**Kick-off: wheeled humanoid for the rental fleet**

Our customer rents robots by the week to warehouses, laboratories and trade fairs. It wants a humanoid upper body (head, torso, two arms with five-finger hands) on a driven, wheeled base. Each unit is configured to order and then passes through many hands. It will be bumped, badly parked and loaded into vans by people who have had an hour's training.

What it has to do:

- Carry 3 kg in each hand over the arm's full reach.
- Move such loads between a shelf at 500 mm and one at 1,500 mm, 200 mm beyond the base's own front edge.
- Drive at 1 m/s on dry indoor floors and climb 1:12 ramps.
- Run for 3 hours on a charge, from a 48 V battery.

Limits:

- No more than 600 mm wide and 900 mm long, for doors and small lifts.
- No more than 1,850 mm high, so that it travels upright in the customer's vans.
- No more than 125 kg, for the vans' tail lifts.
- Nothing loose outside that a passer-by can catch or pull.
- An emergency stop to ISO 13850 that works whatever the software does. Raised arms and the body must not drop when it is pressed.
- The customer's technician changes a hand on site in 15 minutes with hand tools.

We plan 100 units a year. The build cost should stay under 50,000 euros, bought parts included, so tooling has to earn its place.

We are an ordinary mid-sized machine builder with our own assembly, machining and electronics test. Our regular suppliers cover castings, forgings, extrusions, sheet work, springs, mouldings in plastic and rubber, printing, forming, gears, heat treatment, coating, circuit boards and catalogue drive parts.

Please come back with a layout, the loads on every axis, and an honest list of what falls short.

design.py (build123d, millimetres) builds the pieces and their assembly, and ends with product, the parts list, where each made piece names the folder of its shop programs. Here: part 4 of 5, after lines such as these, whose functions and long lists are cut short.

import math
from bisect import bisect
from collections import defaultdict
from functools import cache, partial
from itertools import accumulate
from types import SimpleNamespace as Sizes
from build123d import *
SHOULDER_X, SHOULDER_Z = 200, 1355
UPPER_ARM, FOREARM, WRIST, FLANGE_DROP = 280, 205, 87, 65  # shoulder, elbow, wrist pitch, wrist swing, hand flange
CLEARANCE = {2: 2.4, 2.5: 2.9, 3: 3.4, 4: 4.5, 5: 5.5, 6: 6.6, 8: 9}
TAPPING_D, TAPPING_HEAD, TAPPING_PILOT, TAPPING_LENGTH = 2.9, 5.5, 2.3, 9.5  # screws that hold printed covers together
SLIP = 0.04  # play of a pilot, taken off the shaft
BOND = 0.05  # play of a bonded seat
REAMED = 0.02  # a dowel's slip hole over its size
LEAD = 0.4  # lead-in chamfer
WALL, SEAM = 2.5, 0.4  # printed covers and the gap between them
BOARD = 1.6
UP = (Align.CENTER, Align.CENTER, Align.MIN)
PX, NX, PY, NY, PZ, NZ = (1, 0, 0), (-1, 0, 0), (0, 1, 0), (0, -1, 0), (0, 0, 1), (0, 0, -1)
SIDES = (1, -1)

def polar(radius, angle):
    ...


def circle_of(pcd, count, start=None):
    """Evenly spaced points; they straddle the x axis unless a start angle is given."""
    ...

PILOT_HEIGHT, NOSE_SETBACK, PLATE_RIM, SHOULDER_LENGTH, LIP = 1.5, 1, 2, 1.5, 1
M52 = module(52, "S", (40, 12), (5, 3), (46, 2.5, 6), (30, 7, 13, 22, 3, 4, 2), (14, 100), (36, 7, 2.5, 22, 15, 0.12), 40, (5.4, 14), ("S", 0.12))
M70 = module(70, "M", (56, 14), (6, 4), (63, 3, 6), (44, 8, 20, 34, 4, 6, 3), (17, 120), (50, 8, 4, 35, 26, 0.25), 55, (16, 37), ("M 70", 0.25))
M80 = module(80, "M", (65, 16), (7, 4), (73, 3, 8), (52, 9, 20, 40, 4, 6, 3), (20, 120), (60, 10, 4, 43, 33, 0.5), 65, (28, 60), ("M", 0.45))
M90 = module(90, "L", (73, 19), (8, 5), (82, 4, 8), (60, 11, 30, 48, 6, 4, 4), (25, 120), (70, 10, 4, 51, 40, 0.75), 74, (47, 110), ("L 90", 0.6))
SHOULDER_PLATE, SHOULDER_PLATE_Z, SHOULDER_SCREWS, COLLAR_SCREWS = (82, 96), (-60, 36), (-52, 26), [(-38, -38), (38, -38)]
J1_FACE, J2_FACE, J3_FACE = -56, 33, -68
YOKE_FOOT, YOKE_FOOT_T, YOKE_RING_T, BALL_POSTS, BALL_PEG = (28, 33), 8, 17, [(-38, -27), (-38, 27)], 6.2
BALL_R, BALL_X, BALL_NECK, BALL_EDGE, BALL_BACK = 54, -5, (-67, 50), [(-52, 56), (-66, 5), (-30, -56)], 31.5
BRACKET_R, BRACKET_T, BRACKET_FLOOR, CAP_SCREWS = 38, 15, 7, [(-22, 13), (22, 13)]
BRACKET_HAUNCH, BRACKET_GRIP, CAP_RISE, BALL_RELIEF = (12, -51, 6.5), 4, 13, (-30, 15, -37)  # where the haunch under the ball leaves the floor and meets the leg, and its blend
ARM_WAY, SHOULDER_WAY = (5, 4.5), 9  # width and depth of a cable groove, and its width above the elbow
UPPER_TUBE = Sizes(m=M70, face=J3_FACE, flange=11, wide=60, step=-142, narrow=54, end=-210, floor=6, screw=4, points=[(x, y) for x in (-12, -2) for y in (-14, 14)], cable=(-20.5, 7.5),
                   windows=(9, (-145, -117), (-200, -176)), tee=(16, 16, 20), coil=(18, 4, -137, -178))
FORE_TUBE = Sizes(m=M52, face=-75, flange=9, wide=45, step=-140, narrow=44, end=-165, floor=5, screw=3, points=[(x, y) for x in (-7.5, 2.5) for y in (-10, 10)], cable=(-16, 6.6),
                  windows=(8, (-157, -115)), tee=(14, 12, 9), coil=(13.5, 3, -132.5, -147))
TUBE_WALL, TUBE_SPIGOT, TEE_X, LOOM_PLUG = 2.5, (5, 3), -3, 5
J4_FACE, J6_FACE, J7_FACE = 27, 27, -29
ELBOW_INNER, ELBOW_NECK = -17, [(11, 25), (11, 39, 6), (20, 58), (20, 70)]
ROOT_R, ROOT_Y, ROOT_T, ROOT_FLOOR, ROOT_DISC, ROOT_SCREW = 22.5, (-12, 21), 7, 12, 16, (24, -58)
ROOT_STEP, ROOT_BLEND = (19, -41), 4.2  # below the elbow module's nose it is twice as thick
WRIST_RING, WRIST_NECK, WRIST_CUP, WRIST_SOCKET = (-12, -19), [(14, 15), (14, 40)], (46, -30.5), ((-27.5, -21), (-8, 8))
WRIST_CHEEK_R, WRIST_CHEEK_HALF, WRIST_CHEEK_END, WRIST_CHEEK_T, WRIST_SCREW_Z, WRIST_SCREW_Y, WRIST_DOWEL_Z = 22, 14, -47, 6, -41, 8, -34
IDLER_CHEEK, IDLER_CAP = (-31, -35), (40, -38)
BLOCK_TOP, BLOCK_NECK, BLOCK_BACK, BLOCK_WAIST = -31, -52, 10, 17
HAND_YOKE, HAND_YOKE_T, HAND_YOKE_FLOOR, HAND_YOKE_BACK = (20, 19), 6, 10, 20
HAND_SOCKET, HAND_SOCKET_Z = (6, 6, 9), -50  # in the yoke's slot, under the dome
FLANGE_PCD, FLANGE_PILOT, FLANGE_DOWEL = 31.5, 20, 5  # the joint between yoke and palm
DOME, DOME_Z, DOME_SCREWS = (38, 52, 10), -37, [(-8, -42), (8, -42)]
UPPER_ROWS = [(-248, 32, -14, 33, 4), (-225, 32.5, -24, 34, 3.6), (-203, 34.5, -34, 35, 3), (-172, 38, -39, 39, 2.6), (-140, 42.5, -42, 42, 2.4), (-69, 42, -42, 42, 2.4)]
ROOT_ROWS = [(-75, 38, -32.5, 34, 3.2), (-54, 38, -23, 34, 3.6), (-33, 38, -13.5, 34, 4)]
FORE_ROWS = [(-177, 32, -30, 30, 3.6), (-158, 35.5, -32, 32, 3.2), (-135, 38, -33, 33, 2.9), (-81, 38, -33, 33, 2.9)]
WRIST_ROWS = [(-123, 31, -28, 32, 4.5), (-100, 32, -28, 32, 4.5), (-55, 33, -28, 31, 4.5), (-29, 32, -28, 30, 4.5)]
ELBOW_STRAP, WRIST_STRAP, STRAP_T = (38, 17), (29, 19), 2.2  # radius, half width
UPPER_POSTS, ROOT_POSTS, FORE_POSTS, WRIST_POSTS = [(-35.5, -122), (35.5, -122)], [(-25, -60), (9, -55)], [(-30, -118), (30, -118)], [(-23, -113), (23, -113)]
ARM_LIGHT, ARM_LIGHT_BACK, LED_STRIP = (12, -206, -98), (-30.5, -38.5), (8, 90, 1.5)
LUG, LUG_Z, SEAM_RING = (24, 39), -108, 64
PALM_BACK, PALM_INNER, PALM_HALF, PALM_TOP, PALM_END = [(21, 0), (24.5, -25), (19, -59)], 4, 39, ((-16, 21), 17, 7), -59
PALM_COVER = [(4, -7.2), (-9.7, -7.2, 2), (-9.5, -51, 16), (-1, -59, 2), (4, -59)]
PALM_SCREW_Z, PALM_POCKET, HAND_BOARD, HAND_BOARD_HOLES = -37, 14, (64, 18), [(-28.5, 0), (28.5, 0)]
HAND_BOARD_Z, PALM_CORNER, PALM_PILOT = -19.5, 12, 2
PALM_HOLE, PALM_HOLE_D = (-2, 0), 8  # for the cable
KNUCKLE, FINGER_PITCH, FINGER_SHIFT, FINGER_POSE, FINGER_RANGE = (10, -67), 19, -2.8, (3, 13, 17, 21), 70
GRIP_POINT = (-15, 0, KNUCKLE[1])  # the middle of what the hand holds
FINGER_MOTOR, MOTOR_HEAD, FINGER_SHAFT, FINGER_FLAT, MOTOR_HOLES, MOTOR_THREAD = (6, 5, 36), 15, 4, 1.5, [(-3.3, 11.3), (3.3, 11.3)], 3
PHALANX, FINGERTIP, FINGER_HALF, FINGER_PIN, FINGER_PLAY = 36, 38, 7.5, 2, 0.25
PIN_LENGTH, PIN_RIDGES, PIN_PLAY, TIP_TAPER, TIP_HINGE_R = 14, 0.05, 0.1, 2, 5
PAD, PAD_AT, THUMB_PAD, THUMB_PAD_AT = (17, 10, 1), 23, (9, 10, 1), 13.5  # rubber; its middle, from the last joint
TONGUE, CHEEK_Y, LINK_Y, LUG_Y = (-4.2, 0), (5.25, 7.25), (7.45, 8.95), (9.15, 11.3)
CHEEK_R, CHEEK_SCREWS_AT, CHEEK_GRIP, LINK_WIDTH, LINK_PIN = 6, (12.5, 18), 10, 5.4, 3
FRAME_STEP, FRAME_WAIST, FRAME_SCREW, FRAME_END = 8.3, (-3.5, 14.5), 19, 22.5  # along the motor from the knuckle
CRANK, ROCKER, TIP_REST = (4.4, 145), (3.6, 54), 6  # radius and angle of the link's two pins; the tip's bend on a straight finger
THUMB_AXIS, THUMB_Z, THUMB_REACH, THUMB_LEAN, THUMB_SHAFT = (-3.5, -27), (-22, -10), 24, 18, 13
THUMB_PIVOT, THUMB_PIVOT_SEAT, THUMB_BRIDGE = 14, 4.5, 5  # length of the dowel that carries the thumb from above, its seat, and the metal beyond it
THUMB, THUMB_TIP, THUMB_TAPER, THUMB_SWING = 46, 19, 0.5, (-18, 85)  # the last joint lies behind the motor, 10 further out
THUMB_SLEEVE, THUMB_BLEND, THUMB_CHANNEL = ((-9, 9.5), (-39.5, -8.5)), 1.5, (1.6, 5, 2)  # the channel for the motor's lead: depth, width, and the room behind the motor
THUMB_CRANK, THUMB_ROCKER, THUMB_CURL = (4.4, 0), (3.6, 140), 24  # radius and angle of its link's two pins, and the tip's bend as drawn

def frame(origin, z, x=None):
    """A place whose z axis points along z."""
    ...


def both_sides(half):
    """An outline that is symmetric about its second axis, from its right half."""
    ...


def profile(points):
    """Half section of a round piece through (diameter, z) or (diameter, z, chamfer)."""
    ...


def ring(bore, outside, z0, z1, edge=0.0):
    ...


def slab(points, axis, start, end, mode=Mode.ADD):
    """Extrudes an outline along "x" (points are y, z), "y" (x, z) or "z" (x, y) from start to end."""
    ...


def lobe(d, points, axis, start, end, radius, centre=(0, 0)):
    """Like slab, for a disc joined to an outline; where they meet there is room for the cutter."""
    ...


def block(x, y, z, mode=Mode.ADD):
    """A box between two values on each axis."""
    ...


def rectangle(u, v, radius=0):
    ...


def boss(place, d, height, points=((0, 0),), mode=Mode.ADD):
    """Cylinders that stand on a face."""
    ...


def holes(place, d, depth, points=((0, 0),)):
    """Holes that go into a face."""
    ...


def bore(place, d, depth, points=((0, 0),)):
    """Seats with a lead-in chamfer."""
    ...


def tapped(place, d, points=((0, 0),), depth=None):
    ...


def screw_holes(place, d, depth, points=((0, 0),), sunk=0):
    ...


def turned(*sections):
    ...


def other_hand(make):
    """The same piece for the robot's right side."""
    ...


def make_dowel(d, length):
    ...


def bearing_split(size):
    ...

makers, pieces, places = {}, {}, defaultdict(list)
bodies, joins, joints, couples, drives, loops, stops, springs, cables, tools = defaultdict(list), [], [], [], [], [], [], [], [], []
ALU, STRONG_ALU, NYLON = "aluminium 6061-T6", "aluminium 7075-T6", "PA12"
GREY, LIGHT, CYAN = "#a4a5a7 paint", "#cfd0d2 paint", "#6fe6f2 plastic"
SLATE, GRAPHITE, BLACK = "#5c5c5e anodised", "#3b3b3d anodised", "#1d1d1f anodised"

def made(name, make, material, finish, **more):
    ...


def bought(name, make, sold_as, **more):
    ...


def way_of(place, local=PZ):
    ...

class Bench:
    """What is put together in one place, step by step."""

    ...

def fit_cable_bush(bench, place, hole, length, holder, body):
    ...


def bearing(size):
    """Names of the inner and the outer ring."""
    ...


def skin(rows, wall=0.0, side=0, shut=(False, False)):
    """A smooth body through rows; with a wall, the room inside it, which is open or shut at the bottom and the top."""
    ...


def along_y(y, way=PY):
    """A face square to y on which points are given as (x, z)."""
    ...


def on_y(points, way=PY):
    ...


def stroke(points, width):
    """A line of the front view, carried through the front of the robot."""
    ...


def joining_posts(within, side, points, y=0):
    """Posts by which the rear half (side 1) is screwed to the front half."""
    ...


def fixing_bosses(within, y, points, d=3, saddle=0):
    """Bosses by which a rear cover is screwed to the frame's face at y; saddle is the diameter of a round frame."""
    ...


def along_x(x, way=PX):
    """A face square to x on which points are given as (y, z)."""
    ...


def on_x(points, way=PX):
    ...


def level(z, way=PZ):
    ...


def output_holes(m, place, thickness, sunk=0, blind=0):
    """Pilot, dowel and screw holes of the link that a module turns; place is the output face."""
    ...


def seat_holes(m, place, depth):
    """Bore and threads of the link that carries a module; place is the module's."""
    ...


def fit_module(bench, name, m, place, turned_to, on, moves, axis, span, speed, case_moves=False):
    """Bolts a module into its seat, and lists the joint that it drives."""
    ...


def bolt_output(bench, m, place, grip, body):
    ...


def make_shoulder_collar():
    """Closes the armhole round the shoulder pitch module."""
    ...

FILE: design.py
# ================================================================ arm
# Where each module lies, from the centre of its joint: its case, then its output. A frame's x axis is the way that the cable takes.
J1 = frame((J1_FACE, 0, 0), PX, NZ), frame((J1_FACE, 0, 0), PX, NY)
J2 = frame((0, J2_FACE, 0), PY, NX), frame((0, J2_FACE, 0), PY, NZ)
J3 = frame((0, 0, J3_FACE), PZ, NX), frame((0, 0, J3_FACE), PZ, PY)
J4 = frame((J4_FACE, 0, 0), PX, PZ), frame((J4_FACE, 0, 0), PX, NZ)
J5 = frame((0, 0, FORE_TUBE.face), PZ, NX), frame((0, 0, FORE_TUBE.face), PZ, PX)
J6 = frame((J6_FACE, 0, 0), PX, PZ), frame((J6_FACE, 0, 0), PX, NZ)
J7 = frame((0, J7_FACE, 0), NY, PZ), frame((0, J7_FACE, 0), NY, NZ)
ARM_LINKS = ("shoulder", "shoulder bracket", "upper arm", "forearm root", "forearm", "wrist", "hand")
YOKE_SEAT = J2_FACE + M80.z_seat
FLANGE_POINTS = circle_of(FLANGE_PCD, 4)


def cable_groove(place, length, depth=ARM_WAY[1], start=0, width=ARM_WAY[0]):
    """A groove in the face that lies on a module's output."""
    with BuildSketch(Plane(place)) as slot:
        with Locations(((start + length) / 2, 0)):
            SlotCenterToCenter(length - start, width)
    extrude(slot.sketch, depth, mode=Mode.SUBTRACT)


def make_shoulder_yoke():
    (wide, high), foot = YOKE_FOOT, J1_FACE + YOKE_FOOT_T
    with BuildPart() as yoke:
        slab(rectangle((-wide, wide), (-high, high), 14), "x", J1_FACE, foot)
        lobe(M80.d, rectangle((foot, 0), (-high, high)), "y", YOKE_SEAT - YOKE_RING_T, YOKE_SEAT, 8.5)
        seat_holes(M80, J2[0], YOKE_RING_T)
        output_holes(M90, J1[1], YOKE_FOOT_T)
        slab(rectangle((-wide + 5, -8), (-SHOULDER_WAY / 2, SHOULDER_WAY / 2), SHOULDER_WAY / 2 - 0.1), "x", J1_FACE, foot + 5, Mode.SUBTRACT)  # the cable leaves forward
        holes(along_y(YOKE_SEAT), BALL_PEG + 0.4, YOKE_RING_T, on_y(BALL_POSTS))
    return yoke.part


@cache
def ball_body(wall):
    r, (end, neck) = BALL_R - wall, BALL_NECK
    with BuildPart(mode=Mode.PRIVATE) as ball:
        with BuildSketch(Plane.XZ):
            with BuildLine():
                RadiusArc((BALL_X, r), (BALL_X + r, 0), r)
                TangentArc((BALL_X, r), (end - wall, neck - wall), tangent=(-1, 0))
                Polyline((end - wall, neck - wall), (end - wall, 0), (BALL_X + r, 0))
            make_face()
        revolve(axis=Axis.X)
    return ball.part

def make_shoulder_ball(side):
    far = 2 * BALL_R
    with BuildPart() as ball:
        add(ball_body(0))
        add(ball_body(WALL), mode=Mode.SUBTRACT)
        block((-far, far), (YOKE_SEAT, -side * far), (-far, far), Mode.SUBTRACT)
        if side > 0:
            with BuildPart():
                block((-BALL_R + 1, far), (BALL_BACK - WALL, BALL_BACK), (-far, far))
                add(ball_body(WALL / 2), mode=Mode.INTERSECT)
                holes(along_y(BALL_BACK), M80.nose + 1, WALL)
        joining_posts(ball_body(WALL / 2), side, BALL_POSTS, YOKE_SEAT)
        if side > 0:
            block((-BALL_R, far), (BALL_BACK, far), (-far, far), Mode.SUBTRACT)  # the arm's bracket swings here
            slab(rectangle((-far, BALL_RELIEF[0]), (-far, BALL_RELIEF[2]), 4), "y", BALL_RELIEF[1], far, Mode.SUBTRACT)  # and its haunch here, when the arm swings inward
        else:
            for point in on_y(BALL_POSTS, NY):  # the posts pass through the yoke
                with Locations(along_y(YOKE_SEAT, NY) * Pos(*point)):
                    add(turned(ring(BALL_PEG, 8, 0, YOKE_RING_T)), mode=Mode.SUBTRACT)
        with BuildSketch(Plane.XZ):
            with BuildLine():
                ThreePointArc(*BALL_EDGE)
                Polyline(BALL_EDGE[2], (-far, BALL_EDGE[2][1]), (-far, BALL_EDGE[0][1]), BALL_EDGE[0])
            make_face()
        extrude(amount=far, both=True, mode=Mode.SUBTRACT)
    return ball.part


def make_shoulder_cap():
    base = J2_FACE + BRACKET_T
    centre = Pos(0, base + CAP_RISE - BALL_R)
    with BuildPart() as cap:
        with Locations(centre):
            Sphere(BALL_R)
            Sphere(BALL_R - WALL, mode=Mode.SUBTRACT)
        block((-BALL_R, BALL_R), (-BALL_R, base), (-BALL_R, BALL_R), Mode.SUBTRACT)
        fixing_bosses(centre * Solid.make_sphere(BALL_R - WALL / 2), base, CAP_SCREWS)
    return cap.part


def make_shoulder_bracket():
    """From the shoulder roll's output to the upper arm twist's. A thick leg and a haunch take the arm's bending about the pitch axis."""
    back, floor, (toe, knee, blend) = J2_FACE + BRACKET_T, J3_FACE + BRACKET_FLOOR, BRACKET_HAUNCH
    with BuildPart() as bracket:
        boss(along_y(J2_FACE), 2 * BRACKET_R, BRACKET_T)
        boss(level(J3_FACE), 2 * BRACKET_R, BRACKET_FLOOR)
        slab([(0, J3_FACE), (back, J3_FACE), (back, 0), (J2_FACE, 0), (J2_FACE, knee, blend), (toe, floor, blend), (0, floor)], "x", -BRACKET_R, BRACKET_R)
        output_holes(M80, J2[1], BRACKET_T, BRACKET_T - BRACKET_GRIP, blind=6)
        output_holes(M70, J3[1], knee - J3_FACE, knee - J3_FACE - BRACKET_FLOOR + M70.out_screw)
        cable_groove(J2[1] * Pos(0, 0, -3), 45.5, ARM_WAY[1] + 3, width=SHOULDER_WAY)
        tapped(along_y(back), 3, on_y(CAP_SCREWS))
    return bracket.part


def make_arm_tube(t):
    """Carries a twist module at its top, and is screwed to the next joint's ring through its floor."""
    m, (spigot, tall) = t.m, TUBE_SPIGOT
    top, floor, inside = t.face + m.z_seat, t.end + t.floor, t.narrow - 2 * TUBE_WALL
    with BuildPart() as tube:
        revolve(profile([(m.housing, top, LEAD), (m.d, top, LEAD), (m.d, top - t.flange, LEAD), (t.wide, top - t.flange), (t.wide, t.step), (t.narrow, t.step - 8), (t.narrow, t.end, LEAD), (spigot - SLIP, t.end),
                         (spigot - SLIP, t.end - tall, LEAD), (0, t.end - tall), (0, floor), (inside, floor), (inside, t.step - 7), (m.housing, t.step + 1)]), Axis.Z)
        seat = frame((0, 0, top), PZ, NX)
        tapped(seat, m.screw, m.mount_points, t.flange)
        holes(seat, CLEARANCE[m.screw], 1.5, m.own_points)
        screw_holes(level(floor), t.screw, t.floor, t.points)
        holes(level(floor), t.cable[1], t.floor, [(t.cable[0], 0)])
        half, *windows = t.windows  # here the plugs of the module and of the loom's tee are pushed in
        for ends in windows:
            slab(rectangle((-half, half), ends, 6.2), "x", -t.wide, 0, Mode.SUBTRACT)
        for way in (PY, NY):  # either side may face the rear cover
            tapped(along_y(way[1] * t.narrow / 2, way), 3, on_y([(0, t.end + t.floor / 2)], way))
    return tube.part


def make_loom_tee(t):
    """One socket on top for the loom from above; those for the modules and the next length, and any fuse, face the tube's window. Keys and latches are left out."""
    deep, wide, tall = t.tee
    with BuildPart() as tee:
        slab(rectangle((-deep / 2, deep / 2), (-wide / 2, wide / 2), 1.5), "z", 0, tall)
        holes(level(tall), LOOM_PLUG, 2, [(-TEE_X, 0)])
        holes(along_x(-deep / 2, NX), LOOM_PLUG, 2, on_x([(y, z) for y in (-wide / 4, wide / 4) for z in range(5, tall, 10)], NX))
    return tee.part


def tube_foot(t, top):
    tapped(level(top), t.screw, t.points)
    bore(level(top), TUBE_SPIGOT[0] + REAMED, TUBE_SPIGOT[1] + 2)


def make_elbow_ring():
    seat = J4_FACE + M70.z_seat
    with BuildPart() as housing:
        lobe(M70.d, both_sides(ELBOW_NECK), "x", ELBOW_INNER, seat, 4.2)
        block((seat, TUBE_SPIGOT[0]), (-ELBOW_NECK[-1][0], ELBOW_NECK[-1][0]), (ELBOW_NECK[-2][1], ELBOW_NECK[-1][1]))
        seat_holes(M70, J4[0], seat - ELBOW_INNER)
        tube_foot(UPPER_TUBE, ELBOW_NECK[-1][1])
    return housing.part


def make_forearm_root():
    """From the elbow's output to the forearm twist's. It is widened backward, where the folded arm leaves room."""
    end, (inner, step), outer = FORE_TUBE.face, ROOT_STEP, J4_FACE + ROOT_T
    floor, toe = end + ROOT_FLOOR, inner - ROOT_BLEND - 1
    with BuildPart() as root:
        lobe(2 * ROOT_R, rectangle(ROOT_Y, (end, -1)), "x", J4_FACE, outer, 6.5)
        slab([(-ROOT_DISC, ROOT_Y[0], 5), (J4_FACE, ROOT_Y[0]), (J4_FACE, ROOT_Y[1]), (-ROOT_DISC, ROOT_Y[1], 14)], "z", end, floor)
        slab([(toe, end), (outer, end), (outer, -ROOT_R), (J4_FACE, -ROOT_R), (J4_FACE, step, ROOT_BLEND), (inner, step), (inner, floor, ROOT_BLEND), (toe, floor)], "y", *ROOT_Y)
        output_holes(M70, J4[1], ROOT_T, M70.out_screw, blind=ARM_WAY[1])
        output_holes(M52, J5[1], ROOT_FLOOR)
        cable_groove(J4[1] * Pos(0, 0, inner - J4_FACE), 42.5, J4_FACE - inner + ARM_WAY[1])
        tapped(along_y(ROOT_Y[1]), 3, on_y([ROOT_SCREW]))
    return root.part


def make_wrist_ring():
    """A cup round the wrist pitch module; its stub carries the idler bearing."""
    seat, (cup, end), size = J6_FACE + M52.z_seat, WRIST_CUP, M52.bearing
    with BuildPart() as housing:
        boss(along_x(seat, NX), M52.d, seat - WRIST_RING[1])
        lobe(M52.d, both_sides(WRIST_NECK), "x", WRIST_RING[0], seat, 4.2)
        boss(along_x(seat, NX), cup, seat - end)
        boss(along_x(end, NX), bearing_split(size), 0.5)
        with Locations(along_x(end - 0.5, NX)):
            add(turned(profile([(0, 0), (size[0] - BOND, 0), (size[0] - BOND, size[2], 0.3), (0, size[2])])))
        seat_holes(M52, J6[0], seat - end - 1.5)
        slab(rectangle(*WRIST_SOCKET, 3.1), "z", cup / 2 - 6, cup / 2, Mode.SUBTRACT)  # the module's plug is pushed in here
        tube_foot(FORE_TUBE, WRIST_NECK[-1][1])
    return housing.part


WRIST_SCREWS = [(y, WRIST_SCREW_Z) for y in (-WRIST_SCREW_Y, WRIST_SCREW_Y)]


def wrist_cheek_blank(x0, x1):
    lobe(2 * WRIST_CHEEK_R, both_sides([(WRIST_CHEEK_HALF, WRIST_CHEEK_END, 4), (WRIST_CHEEK_HALF, 0)]), "x", x0, x1, 6.5)


def make_wrist_drive_cheek():
    with BuildPart() as cheek:
        wrist_cheek_blank(J6_FACE, J6_FACE + WRIST_CHEEK_T)
        output_holes(M52, J6[1], WRIST_CHEEK_T, M52.out_screw, blind=ARM_WAY[1])
        cable_groove(J6[1], 27)
        screw_holes(along_x(J6_FACE + WRIST_CHEEK_T), 4, WRIST_CHEEK_T, WRIST_SCREWS, 3)
        holes(along_x(J6_FACE, NX), 3 + REAMED, 4, on_x([(WRIST_SCREW_Y, WRIST_DOWEL_Z)], NX))
    return cheek.part


def make_wrist_idler_cheek():
    inner, outer = IDLER_CHEEK
    with BuildPart() as cheek:
        wrist_cheek_blank(outer, inner)
        boss(along_x(outer, NX), IDLER_CAP[0], outer - IDLER_CAP[1])
        slab([(-WRIST_CHEEK_HALF, WRIST_CHEEK_END, 4), (WRIST_CHEEK_HALF, WRIST_CHEEK_END, 4), (WRIST_CHEEK_HALF, BLOCK_TOP), (-WRIST_CHEEK_HALF, BLOCK_TOP)], "x", inner, -J6_FACE)
        bore(along_x(inner), M52.bearing[1] + BOND, M52.bearing[2])
        holes(along_x(inner), M52.bearing[1] - 2, M52.bearing[2] + 0.8)
        screw_holes(along_x(outer, NX), 4, -outer - J6_FACE, on_x(WRIST_SCREWS, NX), 4)
        holes(along_x(-J6_FACE), 3 + REAMED, 4, [(-WRIST_SCREW_Y, WRIST_DOWEL_Z)])
    return cheek.part


def make_wrist_block():
    """Between the wrist's cheeks; it carries the wrist swing module."""
    seat = J7_FACE - M52.z_seat
    with BuildPart() as body:
        lobe(M52.d, both_sides([(BLOCK_WAIST, -WRIST), (BLOCK_WAIST, BLOCK_NECK, 4.2), (J6_FACE, BLOCK_NECK), (J6_FACE, BLOCK_TOP)]), "y", seat, BLOCK_BACK, 4.2, (0, -WRIST))
        block((-J6_FACE, J6_FACE), (-WRIST_CHEEK_HALF, WRIST_CHEEK_HALF), (BLOCK_NECK, BLOCK_TOP))
        seat_holes(M52, Pos(0, 0, -WRIST) * J7[0], BLOCK_BACK - seat)
        for way in (PX, NX):
            tapped(along_x(way[0] * J6_FACE, way), 4, on_x(WRIST_SCREWS, way))
            bore(along_x(way[0] * J6_FACE, way), 3 + REAMED, 5, on_x([(way[0] * WRIST_SCREW_Y, WRIST_DOWEL_Z)], way))
            block((way[0] * (J6_FACE - ARM_WAY[1]), way[0] * J6_FACE), (-ARM_WAY[0] / 2, ARM_WAY[0] / 2), (BLOCK_NECK, BLOCK_TOP), Mode.SUBTRACT)
        tapped(along_y(WRIST_CHEEK_HALF), 3, on_y([(0, WRIST_CHEEK_END)]))
    return body.part


def make_hand_yoke():
    """From the wrist swing's output to the palm. It belongs to the hand, and comes off the wrist with it."""
    (half, top), front, floor = HAND_YOKE, J7_FACE - HAND_YOKE_T, HAND_YOKE_FLOOR - FLANGE_DROP
    with BuildPart() as yoke:
        slab([(-half, -FLANGE_DROP), (half, -FLANGE_DROP), (half, top, 7), (-half, top, 7)], "y", front, J7_FACE)
        slab([(-half, J7_FACE), (half, J7_FACE), (half, HAND_YOKE_BACK, 10), (-half, HAND_YOKE_BACK, 10)], "z", -FLANGE_DROP, floor)
        output_holes(M52, J7[1], HAND_YOKE_T, M52.out_screw, blind=ARM_WAY[1])
        cable_groove(J7[1], 38)
        cable_groove(J7[1], 51, HAND_YOKE_T, 30, HAND_SOCKET[0] + 2 * BOND)  # next to the floor it is cut through from the front, and holds the hand's socket
        bore(level(-FLANGE_DROP, NZ), FLANGE_PILOT, HAND_YOKE_FLOOR)
        holes(level(floor), FLANGE_DOWEL + REAMED, HAND_YOKE_FLOOR, [(0, FLANGE_PCD / 2)])
        screw_holes(level(floor), 5, HAND_YOKE_FLOOR, FLANGE_POINTS, 5)
        screw_holes(along_y(J7_FACE), 3, HAND_YOKE_T, on_y(DOME_SCREWS), WALL + 0.3)
    return yoke.part


def make_hand_socket():
    """On the hand's own short lead; the arm's loom is plugged in from above."""
    with BuildPart() as socket:
        Box(*HAND_SOCKET, align=UP)
        holes(level(HAND_SOCKET[2]), LOOM_PLUG, 4)
    return socket.part


def make_wrist_dome():
    (wide, tall, high), front = DOME, J7_FACE - HAND_YOKE_T
    with BuildPart() as dome:
        slab(rectangle((-wide / 2, wide / 2), (DOME_Z - tall / 2, DOME_Z + tall / 2), wide / 2 - 2), "y", front - high, front)
        fillet(dome.faces().sort_by(Axis.Y)[0].edges(), high - 1)
        holes(along_y(front), TAPPING_PILOT, high - 2.5, on_y(DOME_SCREWS))
    return dome.part


def strap(size, z, side, opening):
    """The band of a cover that goes round a joint's drum; it is open where it runs into the cover."""
    r, half = size
    with BuildPart(mode=Mode.PRIVATE) as band:
        boss(along_x(-half) * Pos(0, z), 2 * r, 2 * half)
        block((-half, half), (0, -side * r), (z - r, z + r), Mode.SUBTRACT)
        block((-half, half), (0, side * opening), (z, z + r), Mode.SUBTRACT)
    add(band.part)
    boss(along_x(-half - 1) * Pos(0, z), 2 * (r - STRAP_T), 2 * half + 2, mode=Mode.SUBTRACT)


def saddles(rows, side, z, d):
    """Ribs that lie on the arm tube."""
    with BuildPart(mode=Mode.PRIVATE) as ribs:
        for x in SIDES:
            block((x * 0.2 * d, x * 0.4 * d), (0, side * d), (z - 1, z + 1))
        add(skin(rows, WALL / 2, side), mode=Mode.INTERSECT)
        boss(level(z - 1), d + 0.1, 2, mode=Mode.SUBTRACT)
    add(ribs.part)


def arm_light_slot():
    wide, low, high = ARM_LIGHT
    return stroke([(0, low + wide / 2), (0, high - wide / 2)], wide)


def make_upper_arm_cover(side):
    t, within = UPPER_TUBE, skin(UPPER_ROWS, WALL / 2, side)
    with BuildPart() as cover:
        add(skin(UPPER_ROWS, 0, side))
        add(skin(UPPER_ROWS, WALL, side), mode=Mode.SUBTRACT)
        strap(ELBOW_STRAP, -UPPER_ARM, side, 12 if side < 0 else 0.1 + ELBOW_NECK[0][0] + 1)
        if side > 0:
            block((-ELBOW_STRAP[1], ELBOW_STRAP[1]), (ELBOW_STRAP[1], UPPER_ROWS[0][3] - 1.5), (UPPER_ROWS[0][0], UPPER_ROWS[0][0] + WALL))  # ties the strap to the wall
            fixing_bosses(within, t.narrow / 2, [(0, t.end + t.floor / 2)], saddle=t.narrow)
        else:
            add(arm_light_slot(), mode=Mode.SUBTRACT)
        saddles(UPPER_ROWS, side, t.step + 6, t.wide)
        joining_posts(within, side, UPPER_POSTS)
    return cover.part


def light_back():
    """The face behind the arm's light guide."""
    (_, low, high), (y0, y1) = ARM_LIGHT, ARM_LIGHT_BACK
    return frame((0, (y0 + y1) / 2, (low + high) / 2), tuple(Vector(0, high - low, y0 - y1).normalized()), PX)


def make_arm_light_guide():
    with BuildPart() as guide:
        add(skin(UPPER_ROWS, 0, -1))
        add(arm_light_slot(), mode=Mode.INTERSECT)
        split(bisect_by=Plane(light_back()), keep=Keep.BOTTOM)
    return guide.part


def make_led_strip():
    with BuildPart() as strip:
        Box(*LED_STRIP, align=UP)
    return strip.part


def cheek_cap(wall):
    """The root cover's swelling over the elbow's cheek."""
    grow, inner = 1 + WALL - wall, J4_FACE + 0.3 - wall
    with BuildPart(mode=Mode.PRIVATE) as cap:
        boss(along_x(inner), 2 * (ROOT_R + grow), ROOT_T + 0.9 + WALL)
        block((inner, inner + ROOT_T + 0.9 + WALL), (ROOT_Y[0] - grow, ROOT_Y[1] + grow), (ROOT_ROWS[0][0] - wall, 0))
        if not wall:
            rim = cap.faces().sort_by(Axis.X)[-1].edges().sort_by(Axis.Z)[1:]
            chamfer(rim, 1.8)
    return cap.part


def make_root_cover(side):
    shut = (False, True)
    with BuildPart() as cover:
        add(skin(ROOT_ROWS, 0, side))
        with BuildPart():
            add(cheek_cap(0))
            block((0, 2 * J4_FACE), (0, -side * 2 * ROOT_R), (-FOREARM, FOREARM), Mode.SUBTRACT)
        add(skin(ROOT_ROWS, WALL, side, shut), mode=Mode.SUBTRACT)
        add(cheek_cap(WALL), mode=Mode.SUBTRACT)
        boss(along_x(-ELBOW_STRAP[1] - 1), 2 * ELBOW_STRAP[0] + 2, 2 * ELBOW_STRAP[1] + 2, mode=Mode.SUBTRACT)
        within = skin(ROOT_ROWS, WALL / 2, side, shut)
        joining_posts(within, side, ROOT_POSTS)
        if side > 0:
            fixing_bosses(within, ROOT_Y[1], [ROOT_SCREW])
    return cover.part


def make_seam_ring():
    """Keeps dust out of the gap at the forearm twist."""
    top = FORE_TUBE.face - NOSE_SETBACK
    return turned(profile([(M52.nose + 0.2, top), (SEAM_RING, top, 0.5), (SEAM_RING, FORE_ROWS[-1][0] + SEAM), (SEAM_RING - 4, FORE_ROWS[-1][0] + SEAM), (SEAM_RING - 4, top - 2), (M52.nose + 4, top - 2), (M52.nose + 4, top - 7), (M52.nose + 0.2, top - 7)]))


def make_forearm_cover(side):
    t, within = FORE_TUBE, skin(FORE_ROWS, WALL / 2, side)
    with BuildPart() as cover:
        add(skin(FORE_ROWS, 0, side))
        add(skin(FORE_ROWS, WALL, side), mode=Mode.SUBTRACT)
        low = FORE_ROWS[0][0]
        block((-WRIST_STRAP[1], WRIST_STRAP[1]), (side * (WRIST_NECK[0][0] + 0.5), side * (FORE_ROWS[0][3] - 1.8)), (low - 5, low + 2))  # ties the strap to the wall
        strap(WRIST_STRAP, -FOREARM, side, WRIST_NECK[0][0] + 0.5)
        saddles(FORE_ROWS, side, t.step + 8, t.wide)
        joining_posts(within, side, FORE_POSTS)
        if side > 0:
            fixing_bosses(within, t.narrow / 2, [(0, t.end + t.floor / 2)], saddle=t.narrow)
    return cover.part


def make_wrist_cover(side):
    shut, (lug, reach) = (True, True), LUG
    within = skin(WRIST_ROWS, WALL / 2, side, shut)
    with BuildPart() as cover:
        add(skin(WRIST_ROWS, 0, side))
        with BuildPart() as bumpers:
            boss(along_x(-reach) * Pos(0, LUG_Z), lug, 2 * reach)
            fillet(bumpers.edges().filter_by(GeomType.CIRCLE), 4)
            block((-reach, reach), (0, -side * lug), (LUG_Z - lug, LUG_Z + lug), Mode.SUBTRACT)
        add(skin(WRIST_ROWS, WALL, side, shut), mode=Mode.SUBTRACT)
        boss(along_x(-WRIST_STRAP[1] - 1), 2 * WRIST_STRAP[0] + 2, 2 * WRIST_STRAP[1] + 2, mode=Mode.SUBTRACT)
        block((-reach, reach), (-WRIST_CHEEK_HALF - SEAM, WRIST_CHEEK_HALF + SEAM), (WRIST_CHEEK_END - SEAM, 0), Mode.SUBTRACT)
        joining_posts(within, side, WRIST_POSTS)
        if side > 0:
            fixing_bosses(within, WRIST_CHEEK_HALF, [(0, WRIST_CHEEK_END)])
        else:
            holes(along_y(J7_FACE, NY), M52.nose + 1, 8, on_y([(0, -WRIST)], NY))
    return cover.part


def mirrored(place, side):
    """A place on the robot's left side, or its counterpart on the right."""
    origin, z, x = ((side * v[0], v[1], v[2]) for v in (tuple(place.position), way_of(place), way_of(place, PX)))
    return frame(origin, z, x)


def handed(name, make, side, material, finish):
    return made(f"{name} left", make, material, finish) if side > 0 else made(f"{name} right", partial(other_hand, make), material, finish)


def close_cover(bench, names, place, body, posts, y_posts=0, fixed=(), y_fixed=0, x_sign=1, front_first=None):
    """The rear half is screwed to the frame, then the front half to the rear one."""
    bench.put(names[1], place, body, PY, 110)
    if fixed:
        bench.screws(place * along_y(y_fixed + WALL), 3, WALL, body, on_y([(x_sign * x, z) for x, z in fixed]))
    if front_first:
        bench.take(front_first, NY, 110)
    else:
        bench.put(names[0], place, body, NY, 110)
    bench.tapping_screws([place * along_y(y_posts + WALL) * Pos(*p) for p in on_y([(x_sign * x, z) for x, z in posts])], body)


def twist_link(bench, t, label, ring_name, centre, next_centre, side, body, tee):
    """A ring and the tube above it, with the loom's tee on its floor; tee says what is bought."""
    floor = centre * Pos(0, 0, t.end + t.floor)
    ring_ = bench.put(ring_name, mirrored(next_centre, side), body)
    tube = bench.put(made(f"{label} tube", partial(make_arm_tube, t), ALU, BLACK), mirrored(centre, side), body, PZ, 20)
    bench.screws(mirrored(floor, side), t.screw, t.floor, body, t.points, travel=t.face - t.end)
    name = bought(f"{label} tee", partial(make_loom_tee, t), tee, material="PA6, brass", finish="black plastic", grams=round(math.prod(t.tee) / 600, 1))
    bench.put(name, mirrored(floor * Pos(TEE_X, 0), side), body, PZ, t.face - t.end, (tube, "glue"))
    return ring_

def build_arm(bench, side):
    tag = "left" if side > 0 else "right"
    shoulder, bracket, upper, root, fore, wrist, hand = (f"{tag} {n}" for n in ARM_LINKS)
    s = Pos(SHOULDER_X, 0, SHOULDER_Z)
    e = s * Pos(0, 0, -UPPER_ARM)
    w = e * Pos(0, 0, -FOREARM)
    v = w * Pos(0, 0, -WRIST)
    at, out, inward = partial(mirrored, side=side), (side, 0, 0), (-side, 0, 0)
    plain = lambda centre: Pos(at(centre).position)
    roll, twist = (0, -side, 0), (0, 0, side)

    fit_module(bench, f"{tag} shoulder pitch", M90, at(s * J1[0]), at(s * J1[1]), "torso", shoulder, NX, [-170, 170], 150)
    bench.put(handed("Shoulder collar", make_shoulder_collar, side, NYLON, "#3b3b3d paint"), Pos(), "torso", out, 70)
    bench.screws(at(along_x(SHOULDER_PLATE[1] + WALL) * Pos(0, SHOULDER_Z)), 3, WALL, "torso", [(y, side * z) for y, z in COLLAR_SCREWS])
    bench.put(made("Shoulder yoke", make_shoulder_yoke, STRONG_ALU, BLACK), plain(s) * Rot(0, 90 - 90 * side, 0), shoulder, out, 20)
    bolt_output(bench, M90, at(s * J1[1]), YOKE_FOOT_T, shoulder)
    fit_module(bench, f"{tag} shoulder roll", M80, at(s * J2[0]), at(s * J2[1]), shoulder, bracket, roll, [-15, 150], 150)
    close_cover(bench, [handed(f"Shoulder ball {n}", partial(make_shoulder_ball, k), side, NYLON, LIGHT) for n, k in (("front", -1), ("rear", 1))], plain(s), shoulder, BALL_POSTS, YOKE_SEAT, x_sign=side)

    link = Bench(f"{tag} upper arm link")
    twist_link(link, UPPER_TUBE, "Upper arm", made("Elbow ring", make_elbow_ring, ALU, BLACK), s, e, side, upper, "plug-in distributor 60 V 15 A, 7 poles, keyed, latching, with a 5 A plug-in fuse")
    fit_module(link, f"{tag} upper arm twist", M70, at(s * J3[0]), at(s * J3[1]), bracket, upper, twist, [-170, 170], 180, case_moves=True)
    link.put(made("Shoulder bracket", make_shoulder_bracket, STRONG_ALU, GRAPHITE), plain(s), bracket, PZ, 20)
    bolt_output(link, M70, at(s * J3[1]), BRACKET_FLOOR - M70.out_screw, bracket)
    bench.take(link, PY, 120)
    bolt_output(bench, M80, at(s * J2[1]), BRACKET_GRIP, bracket)
    bench.put(made("Shoulder cap", make_shoulder_cap, NYLON, LIGHT), plain(s), bracket, PY, 20)
    bench.screws(plain(s) * along_y(J2_FACE + BRACKET_T + WALL), 3, WALL, bracket, on_y(CAP_SCREWS))
    fit_module(bench, f"{tag} elbow", M70, at(e * J4[0]), at(e * J4[1]), upper, root, NX, [0, 130], 180)

    link = Bench(f"{tag} forearm link")
    cup = twist_link(link, FORE_TUBE, "Forearm", made("Wrist ring", make_wrist_ring, ALU, BLACK), e, w, side, fore, "plug-in distributor 60 V 5 A, 5 poles, keyed, latching")
    fit_module(link, f"{tag} forearm twist", M52, at(e * J5[0]), at(e * J5[1]), root, fore, twist, [-170, 170], 180, case_moves=True)
    link.put(made("Seam ring", make_seam_ring, NYLON, "#1d1d1f plastic"), plain(e), fore, PZ, 20, (f"Circular spline 52-{len(places['Circular spline 52'])}", "glue"))
    crank = link.put(handed("Forearm root", make_forearm_root, side, STRONG_ALU, BLACK), plain(e), root, PZ, 20)
    fit_cable_bush(link, plain(e) * level(FORE_TUBE.face + ROOT_FLOOR), M52.pilot, ROOT_FLOOR - 2, crank, root)
    bolt_output(link, M52, at(e * J5[1]), ROOT_FLOOR, root)
    bench.take(link, out, 100)
    bolt_output(bench, M70, at(e * J4[1]), ROOT_T - M70.out_screw, root)
    fit_module(bench, f"{tag} wrist pitch", M52, at(w * J6[0]), at(w * J6[1]), fore, wrist, NX, [-80, 80], 180)

    fork, dowel = Bench(f"{tag} wrist fork"), bought("Dowel 3x8", partial(make_dowel, 3, 8), "ISO2338 3x8")
    core = fork.put(made("Wrist block", make_wrist_block, STRONG_ALU, BLACK), plain(w), wrist)
    for way in (PX, NX):
        fork.put(dowel, plain(w) * along_x(way[0] * (J6_FACE - 5), way) * Pos(*on_x([(way[0] * WRIST_SCREW_Y, WRIST_DOWEL_Z)], way)[0]), wrist, way, 12, (core, "glue"))
    fork.put(made("Wrist drive cheek", make_wrist_drive_cheek, STRONG_ALU, SLATE), at(w), wrist, out, 12)
    fork.screws(at(w * along_x(J6_FACE + WRIST_CHEEK_T - 3) * Pos(0, WRIST_SCREW_Z)), 4, WRIST_CHEEK_T - 3, wrist, [(y, 0) for y, _ in WRIST_SCREWS])
    bench.take(fork, out, 80)
    bolt_output(bench, M52, at(w * J6[1]), WRIST_CHEEK_T - M52.out_screw, wrist)
    inner, outer = bearing(M52.bearing)
    rings = bench.unit([(inner, fore), (outer, wrist)], at(w * along_x(IDLER_CHEEK[0], NX)), inward, 12)
    joins.append([rings[0], cup, "glue"])
    bench.put(made("Wrist idler cheek", make_wrist_idler_cheek, STRONG_ALU, GRAPHITE), at(w), wrist, inward, 14, (rings[1], "glue"))
    bench.screws(at(w * along_x(IDLER_CHEEK[1] + 4, NX) * Pos(0, -WRIST_SCREW_Z)), 4, -IDLER_CHEEK[1] - 4 - J6_FACE, wrist, [(y, 0) for y, _ in WRIST_SCREWS], travel=25)
    fit_module(bench, f"{tag} wrist swing", M52, at(v * J7[0]), at(v * J7[1]), wrist, hand, roll, [-60, 60], 180)

    halves = lambda name, make, finish: [made(f"{name} {n}", partial(make, k), NYLON, finish) for n, k in (("front", -1), ("rear", 1))]
    names, lit = halves("Upper arm cover", make_upper_arm_cover, GREY), Bench(f"{tag} lit cover")
    front = lit.put(names[0], plain(s), upper)
    guide = lit.put(made("Arm light guide", make_arm_light_guide, "resin", CYAN), plain(s), upper, NY, 15, (front, "glue"))
    lit.put(bought("LED strip", make_led_strip, "LED strip 24 V 1 W, 8 x 90, cyan, self-adhesive", material="polyimide board", finish="white", grams=2), plain(s) * light_back(), upper, PY, 50, (guide, "glue"))
    close_cover(bench, names, plain(s), upper, UPPER_POSTS, 0, [(0, UPPER_TUBE.end + UPPER_TUBE.floor / 2)], UPPER_TUBE.narrow / 2, front_first=lit)
    close_cover(bench, [handed(f"Root cover {n}", partial(make_root_cover, k), side, NYLON, "#b4b5b7 paint") for n, k in (("front", -1), ("rear", 1))], plain(e), root, ROOT_POSTS, 0, [ROOT_SCREW], ROOT_Y[1], side)
    close_cover(bench, halves("Forearm cover", make_forearm_cover, "#b4b5b7 paint"), plain(e), fore, FORE_POSTS, 0, [(0, FORE_TUBE.end + FORE_TUBE.floor / 2)], FORE_TUBE.narrow / 2)
    close_cover(bench, halves("Wrist cover", make_wrist_cover, "#b4b5b7 paint"), plain(w), wrist, WRIST_POSTS, 0, [(0, WRIST_CHEEK_END)], WRIST_CHEEK_HALF)

    flange, gripper = v * Pos(0, 0, -FLANGE_DROP), Bench(f"{tag} hand with yoke")
    build_hand(gripper, side, flange, hand)
    yoke = gripper.put(made("Hand yoke", make_hand_yoke, STRONG_ALU, BLACK), plain(v), hand, PZ, 20)
    socket = bought("Hand socket", make_hand_socket, "micro socket 60 V 2 A, 4 poles, keyed, latching, on a lead with a JST PH plug", material="PA6, brass", finish="black plastic", grams=1.5)
    gripper.put(socket, plain(v) * Pos(0, J7_FACE - HAND_YOKE_T / 2, HAND_SOCKET_Z), hand, NY, 15, (yoke, "glue"))
    gripper.screws(plain(flange) * level(HAND_YOKE_FLOOR - 5), 5, HAND_YOKE_FLOOR - 5, hand, FLANGE_POINTS, PALM_TOP[2])
    bench.take(gripper, NY, 100)
    bolt_output(bench, M52, at(v * J7[1]), HAND_YOKE_T - M52.out_screw, hand)
    bench.put(made("Wrist dome", make_wrist_dome, NYLON, "#5d5b62 paint"), plain(v), hand, NY, 20)
    bench.tapping_screws([plain(v) * along_y(J7_FACE - WALL - 0.3) * Pos(*p) for p in on_y(DOME_SCREWS)], hand)
    tools.append({"on": f"Palm {tag}-1", "at": tuple(at(flange * Pos(*GRIP_POINT)).position), "payload_kg": 3})  # on the palm, or by a handle in the hooked fingers; the thumb and two fingers pinch 1 kg


# ================================================================ hand
# A finger's pieces have their origin on their own hinge and hang along -z; the finger curls toward -x.
# Both hands have the same fingers, so that their frames lie behind the motors on the left hand and before them on the right.
CRANK_AT = polar(*CRANK)
FRAME_MIDDLE = (FINGER_MOTOR[1] + LUG_Y[1]) / 2
LINK_LENGTH = math.dist(CRANK_AT, (polar(ROCKER[0], ROCKER[1] - TIP_REST)[0], polar(ROCKER[0], ROCKER[1] - TIP_REST)[1] - PHALANX))
# The thumb hangs along -z too, and curls toward +x. Its tip and its link's two pins, from its knuckle:
THUMB_TIP_AT = Rot(0, THUMB_LEAN, 0) * Pos(0, 0, -THUMB) * Rot(0, -THUMB_CURL, 0)
THUMB_PINS = [(place * Pos(x, 0, z)).position for place, (x, z) in ((Pos(), polar(*THUMB_CRANK)), (THUMB_TIP_AT, polar(*THUMB_ROCKER)))]
THUMB_LINK_LENGTH = (THUMB_PINS[1] - THUMB_PINS[0]).length


def finger_places(side):
    return [(k - 1.5) * FINGER_PITCH + side * FINGER_SHIFT for k in range(4)]


def hand_board_seat(side):
    """In both hands the row of sockets lies toward the fingers."""
    return frame((PALM_POCKET, 0, HAND_BOARD_Z), NX, (0, side, 0))


def palm_screws(side):
    return [(y + FINGER_PITCH / 2, PALM_SCREW_Z) for y in finger_places(side)[1:3]]


def make_palm(side):
    """The hand's frame, with the flange, pockets for four finger motors with their frames, and one for the board."""
    (across, half, thick), (depth, wide, _), (board, tall) = PALM_TOP, FINGER_MOTOR, HAND_BOARD
    with BuildPart() as palm:
        with BuildSketch(Plane.XZ):
            with BuildLine():
                ThreePointArc(*PALM_BACK)
                Polyline(PALM_BACK[2], (PALM_INNER, PALM_END), (PALM_INNER, 0), PALM_BACK[0])
            make_face()
        extrude(amount=PALM_HALF, both=True)
        slab([(PALM_INNER, -PALM_HALF), (PALM_BACK[1][0] + 1, -PALM_HALF, PALM_CORNER), (PALM_BACK[1][0] + 1, PALM_HALF, PALM_CORNER), (PALM_INNER, PALM_HALF)], "z", PALM_END, 0, Mode.INTERSECT)
        block((across[0], PALM_INNER), (THUMB_AXIS[1] - THUMB_BRIDGE, half + 3), (-thick, 0))
        with Locations(level(0)):
            add(turned(profile([(0, 0), (FLANGE_PILOT - SLIP, 0), (FLANGE_PILOT - SLIP, PALM_PILOT, LEAD), (0, PALM_PILOT)])))
        slab(rectangle((-board / 2 - 2, board / 2 + 2), (HAND_BOARD_Z - tall / 2 - 0.5, HAND_BOARD_Z + tall / 2 + 0.5), 3.2), "x", PALM_INNER, PALM_POCKET, Mode.SUBTRACT)
        for y in finger_places(side):
            slab(rectangle((y - wide - 0.1, y + wide + 0.1), (PALM_END - 4, HAND_BOARD_Z - tall / 2 + 3), 3.2), "x", PALM_INNER, KNUCKLE[0] + depth, Mode.SUBTRACT)
            slab(rectangle((y, y + side * (LUG_Y[1] + 0.1)), (PALM_END - 4, KNUCKLE[1] + FRAME_END + 3.5), 3.2), "x", PALM_INNER, KNUCKLE[0] + depth, Mode.SUBTRACT)
        block((PALM_INNER, PALM_INNER + 3), (-PALM_HALF, 2 - board / 2), (THUMB_Z[0] - 0.5, THUMB_Z[1] + 0.5), Mode.SUBTRACT)  # the thumb's base swings in here
        slab(rectangle((-board / 2 + 7, board / 2 - 7), (HAND_BOARD_Z - tall / 2 - 0.5, HAND_BOARD_Z + tall / 2 + 0.5), 3.2), "x", PALM_INNER, KNUCKLE[0] + depth, Mode.SUBTRACT)  # for the parts on the board's back
        tapped(along_x(KNUCKLE[0] + depth, NX), 2, on_x([(y + side * FRAME_MIDDLE, KNUCKLE[1] + FRAME_SCREW) for y in finger_places(side)], NX), 4.5)
        tapped(along_x(PALM_POCKET, NX), 2, on_x([(y, HAND_BOARD_Z) for y, _ in HAND_BOARD_HOLES], NX))
        tapped(along_x(PALM_INNER, NX), 3, on_x(palm_screws(side), NX))
        tapped(level(0), 5, FLANGE_POINTS, thick + 5)
        holes(level(0), FLANGE_DOWEL + REAMED, thick, [(0, FLANGE_PCD / 2)])
        holes(level(0), FINGER_SHAFT + REAMED, thick, [THUMB_AXIS])
        holes(level(PALM_PILOT), PALM_HOLE_D, thick + PALM_PILOT, [PALM_HOLE])
    return palm.part


def make_palm_cover(side):
    """Holds the motor that swings the thumb in a pocket, against the palm."""
    (depth, wide, long), (x, y), (board, tall), top = FINGER_MOTOR, THUMB_AXIS, HAND_BOARD, THUMB_Z[0] - 0.5
    with BuildPart() as cover:
        slab(PALM_COVER, "y", -PALM_HALF, PALM_HALF)
        block((-4.5, PALM_INNER), (y + 10, board / 2), (HAND_BOARD_Z - tall / 2, 0), Mode.SUBTRACT)
        block((-20, PALM_INNER), (-PALM_HALF, y + 13), (top, 0), Mode.SUBTRACT)  # the thumb swings here
        head, low = MOTOR_HEAD / 2 + BOND, top - 2 * wide - BOND
        boss(level(low - 1.2), 2 * head + 2.4, top - low + 1.2, [THUMB_AXIS])  # a swelling over the motor
        slab(rectangle((x - depth - 1.5, x), (y, y + long + 4.5), 1), "z", low - 1.2, top)
        block((PALM_INNER, 2 * PALM_INNER), (-PALM_HALF, 0), (low - 2, 0), Mode.SUBTRACT)
        block((x - depth - BOND, PALM_INNER), (y, y + long + 3), (low, top + BOND), Mode.SUBTRACT)
        slab([(PALM_INNER + 1, y - head), (x - head, y - head, head - 0.01), (x - head, y + head, head - 0.01), (PALM_INNER + 1, y + head)], "z", low, top + BOND, Mode.SUBTRACT)
        screw_holes(along_x(-10, NX), 3, 10 + PALM_INNER, on_x(palm_screws(side), NX), 10)
    return cover.part


def make_hand_board():
    with BuildPart() as board:
        slab(rectangle((-HAND_BOARD[0] / 2, HAND_BOARD[0] / 2), (-HAND_BOARD[1] / 2, HAND_BOARD[1] / 2), 2), "z", 0, BOARD)
        holes(level(BOARD), 2.2, BOARD, HAND_BOARD_HOLES)
    return board.part


def make_finger_motor():
    """Gear motor with a bevel stage in its head."""
    depth, wide, long = FINGER_MOTOR
    with BuildPart() as case:
        boss(along_y(-wide), MOTOR_HEAD, 2 * wide)
        block((-depth, depth), (-wide, wide), (0, long))
        holes(along_y(wide), FINGER_SHAFT + 0.1, 2 * wide)
        holes(along_y(wide), 2, MOTOR_THREAD, on_y(MOTOR_HOLES))
    return case.part


def flat_shaft(place, d, length, flat_from, mode=Mode.ADD):
    """A shaft with a flat, or the hole that it is bonded into."""
    play = BOND if mode == Mode.SUBTRACT else 0
    with BuildPart(mode=Mode.PRIVATE) as shaft:
        Cylinder(d / 2 + play, length, align=UP)
        block((FINGER_FLAT + play, d), (-d, d), (flat_from, length), Mode.SUBTRACT)
    with Locations(place):
        add(shaft.part, mode=mode)


def make_finger_shaft():
    with BuildPart() as shaft:
        for way, length in ((NY, FINGER_HALF), (PY, CHEEK_Y[1])):
            flat_shaft(along_y(0, way), FINGER_SHAFT, length, FINGER_MOTOR[1])
    return shaft.part


def cheek_screw_holes(place, points):
    """For the screws that hold the steel cheek from the other side."""
    screw_holes(place, 2, FINGER_HALF + CHEEK_Y[0], points, FINGER_HALF + CHEEK_Y[0] - CHEEK_GRIP)


def make_cheek(turn, crank=()):
    """Sits on the motor shaft's second end, so that the finger is carried on both sides; turn is the way that its tail points from the flat. The thumb's carries its link's fixed pin."""
    thick, points = CHEEK_Y[1] - CHEEK_Y[0], [polar(at, turn) for at in CHEEK_SCREWS_AT]
    with BuildPart() as cheek:
        with BuildSketch():
            with Locations(polar((CHEEK_SCREWS_AT[1] - 3) / 2, turn)):
                SlotCenterToCenter(CHEEK_SCREWS_AT[1] - 3, 2 * CHEEK_R, rotation=turn)
        extrude(amount=thick)
        flat_shaft(level(0), FINGER_SHAFT, thick, 0, Mode.SUBTRACT)
        tapped(level(thick), 2, [*points, *crank], thick)
    return cheek.part


def make_knuckle_frame():
    """Screwed to the gearbox and into the palm. Its lug carries the link's fixed pin, and keeps the link on it."""
    (depth, wide, _), (back, waist), (inner, outer) = FINGER_MOTOR, FRAME_WAIST, LUG_Y
    with BuildPart() as bracket:
        slab([(-depth, -1, 2), (depth, -1, 6), (depth, FRAME_END), (back, FRAME_END), (back, waist, 2.2), (-depth, waist)], "y", wide, outer)
        block((-depth, depth), (wide, inner), (-1, FRAME_STEP), Mode.SUBTRACT)
        boss(along_y(inner, NY), LINK_PIN, inner - LINK_Y[0], on_y([CRANK_AT], NY))
        screw_holes(along_y(outer), 2, outer - wide, on_y(MOTOR_HOLES), 2.3)
        screw_holes(along_x(back, NX), 2, depth - back, on_x([(FRAME_MIDDLE, FRAME_SCREW)], NX))
    return bracket.part


def make_phalanx():
    """A cheek on the motor's shaft, the bone with a face for the second cheek, and a tongue for the tip."""
    r, clear, inner, end = FINGER_MOTOR[0] + 1.5, FINGER_MOTOR[0] + 2, -FINGER_MOTOR[1] - FINGER_PLAY, TIP_HINGE_R
    with BuildPart() as bone:
        slab(both_sides([(r, 0), (FINGER_MOTOR[0], clear - PHALANX), (end, -PHALANX)]), "y", -FINGER_HALF, CHEEK_Y[0])
        boss(along_y(inner, NY), 2 * r, FINGER_HALF + inner)
        boss(along_y(TONGUE[0]) * Pos(0, PHALANX), 2 * end, TONGUE[1] - TONGUE[0])
        block((-r, r), (inner, FINGER_HALF), (-clear, 0), Mode.SUBTRACT)
        for flank in ((-FINGER_HALF, TONGUE[0]), (TONGUE[1], FINGER_HALF)):
            block((-r, r), flank, (-PHALANX, clear - PHALANX), Mode.SUBTRACT)
        holes(along_y(FINGER_HALF), FINGER_PIN + PIN_PLAY, 2 * FINGER_HALF, [(0, PHALANX)])
        flat_shaft(along_y(inner, NY), FINGER_SHAFT, FINGER_HALF + inner, 0, Mode.SUBTRACT)
        cheek_screw_holes(along_y(-FINGER_HALF, NY), [(0, -at) for at in CHEEK_SCREWS_AT])
    return bone.part


def make_fingertip(length=FINGERTIP, taper=TIP_TAPER, blend=3.9, rocker=ROCKER):
    r, face = FINGER_MOTOR[0], CHEEK_Y[1]
    with BuildPart() as tip:
        slab(both_sides([(r, 0), (r - taper, -length, blend)]), "y", -FINGER_HALF, face)
        boss(along_y(-FINGER_HALF), 2 * r, FINGER_HALF + face)
        block((-r, r), (TONGUE[0] - FINGER_PLAY, TONGUE[1] + FINGER_PLAY), (-r - 1, r), Mode.SUBTRACT)
        holes(along_y(face), FINGER_PIN + REAMED, FINGER_HALF + face)
        tapped(along_y(face), 2, on_y([polar(*rocker)]))
    return tip.part


def make_thumb_tip():
    """Short, with a flat end: the fingers' pads close on the pad there."""
    return make_fingertip(THUMB_TIP, THUMB_TAPER, 1, THUMB_ROCKER)


def make_finger_pad(size=PAD):
    long, wide, thick = size
    with BuildPart() as pad:
        slab(rectangle((-wide / 2, wide / 2), (-long / 2, long / 2), 3), "z", 0, thick)
    return pad.part


def pad_place(start, end, along, y):
    """On a face that looks toward -x and runs between two points (x, z)."""
    way = Vector(end[0] - start[0], 0, end[1] - start[1]).normalized()
    return frame(Vector(start[0], y, start[1]) + way * along, (-abs(way.Z), 0, way.X * math.copysign(1, way.Z)), PY)


def make_finger_link(length=LINK_LENGTH):
    with BuildPart() as link:
        with BuildSketch():
            with Locations((length / 2, 0)):
                SlotCenterToCenter(length, LINK_WIDTH)
        extrude(amount=LINK_Y[1] - LINK_Y[0])
        holes(level(LINK_Y[1] - LINK_Y[0]), LINK_PIN + 0.05, LINK_Y[1] - LINK_Y[0], [(0, 0), (length, 0)])
    return link.part


def make_grooved_pin():
    """Its smooth half is the tongue's journal. The ridges of the other half grip the tip's near cheek, and are drawn as a thicker end."""
    ridges = FINGER_PIN + PIN_RIDGES
    return turned(profile([(0, -PIN_LENGTH), (FINGER_PIN, -PIN_LENGTH, 0.2), (FINGER_PIN, -PIN_LENGTH / 2 + 0.5), (ridges, -PIN_LENGTH / 2 + 1.5), (ridges, 0, 0.2), (0, 0)]))


def make_shoulder_screw(thread):
    """Origin: the end of its shoulder."""
    long = LUG_Y[0] - CHEEK_Y[1] + 0.1
    with BuildPart() as screw:
        revolve(profile([(0, -thread), (2, -thread, 0.2), (2, 0), (LINK_PIN, 0), (LINK_PIN, long), (5, long), (5, long + 1.8, 0.2), (0, long + 1.8)]), Axis.Z)
        with BuildSketch(Plane.XY.offset(long + 1.8)):
            RegularPolygon(1, 6, major_radius=False)
        extrude(amount=-1.2, mode=Mode.SUBTRACT)
    return screw.part


def make_thumb_shaft():
    with BuildPart() as shaft:
        flat_shaft(level(-FINGER_MOTOR[1]), FINGER_SHAFT, FINGER_MOTOR[1] + THUMB_SHAFT, 2 * FINGER_MOTOR[1] + 0.5)
    return shaft.part


def make_thumb_base():
    """Swings between the thumb motor and a dowel in the palm; the thumb bends between its cheek and a steel one. Origin: the foot of its hub."""
    tall, r = THUMB_Z[1] - THUMB_Z[0], FINGER_MOTOR[0] + 1.5
    inner, knuckle = -FINGER_MOTOR[1] - FINGER_PLAY, Pos(-THUMB_REACH, 0, tall / 2)
    with BuildPart() as base:
        boss(level(0), 2 * CHEEK_Y[0], tall)
        slab([(0, inner), (0, CHEEK_Y[0]), (r + 2 - THUMB_REACH, CHEEK_Y[0]), (r + 2 - THUMB_REACH, inner, 2.2), (-THUMB_REACH, inner), (-THUMB_REACH, -FINGER_HALF), (-3, -FINGER_HALF)], "z", 0, tall)
        boss(knuckle * along_y(inner, NY), tall, FINGER_HALF + inner)
        flat_shaft(knuckle * along_y(inner, NY), FINGER_SHAFT, FINGER_HALF + inner, 0, Mode.SUBTRACT)
        cheek_screw_holes(knuckle * along_y(-FINGER_HALF, NY), [(at, 0) for at in CHEEK_SCREWS_AT])
        flat_shaft(level(0), FINGER_SHAFT, tall, 0, Mode.SUBTRACT)
        holes(level(tall), FINGER_SHAFT + PIN_PLAY, THUMB_PIVOT_SEAT)
    return base.part


def make_thumb():
    """A sleeve over its own motor, with a tongue for the tip. The motor's lead leaves its rear end, and comes back along a channel to the mouth."""
    (depth, wide, long), (across, (end, mouth)), (deep, broad, behind) = FINGER_MOTOR, THUMB_SLEEVE, THUMB_CHANNEL
    with BuildPart() as thumb:
        slab([(across[0], mouth), (across[1], mouth), (across[1], end + 1.5, 3), (depth - 1, end), (1 - depth, end), (across[0], end + 1.5, 3)], "y", -wide - 2, wide + 2)
        fillet(thumb.edges().filter_by(lambda e: abs(e.center().Y) > wide and abs(e.center().X) > depth + 2 and e.length > long / 2), THUMB_BLEND)
        block((-TIP_HINGE_R, TIP_HINGE_R), TONGUE, (-THUMB, end))
        boss(along_y(TONGUE[0]) * Pos(0, THUMB), 2 * TIP_HINGE_R, TONGUE[1] - TONGUE[0])
        holes(along_y(TONGUE[1]), FINGER_PIN + 2 * PIN_PLAY, TONGUE[1] - TONGUE[0], [(0, THUMB)])
        block((-depth - 0.1, depth + 0.1), (-wide - 0.1, wide + 0.1), (-long, 0), Mode.SUBTRACT)
        block((-depth / 2, depth + deep), (-broad / 2, broad / 2), (-long - behind, 0), Mode.SUBTRACT)
    return thumb.part


def finger_pose(bend):
    """The middle hinge, the link's pin in the tip, and the tip's angle, for a finger bent so far."""
    hinge_at = polar(PHALANX, -90 - bend)
    span = math.dist(hinge_at, CRANK_AT)
    toward = math.degrees(math.atan2(CRANK_AT[1] - hinge_at[1], CRANK_AT[0] - hinge_at[0]))
    angle = toward - math.degrees(math.acos((span ** 2 + ROCKER[0] ** 2 - LINK_LENGTH ** 2) / (2 * span * ROCKER[0])))
    return hinge_at, tuple(a + b for a, b in zip(hinge_at, polar(ROCKER[0], angle))), ROCKER[1] - angle


def fit_cheek(bench, name, turn, root, shaft, body, crank=()):
    """The steel cheek and its two screws; root lies on the motor's axis."""
    seat = root * along_y(CHEEK_Y[0])
    bench.put(made(name, partial(make_cheek, turn, crank), "stainless steel 304", "blackened steel"), seat, body, way_of(seat), 8, (shaft, "glue"))
    bench.screws(root * along_y(CHEEK_Y[0] - CHEEK_GRIP, NY), 2, CHEEK_GRIP, body, [polar(at, -turn) for at in CHEEK_SCREWS_AT], CHEEK_Y[1] - CHEEK_Y[0])
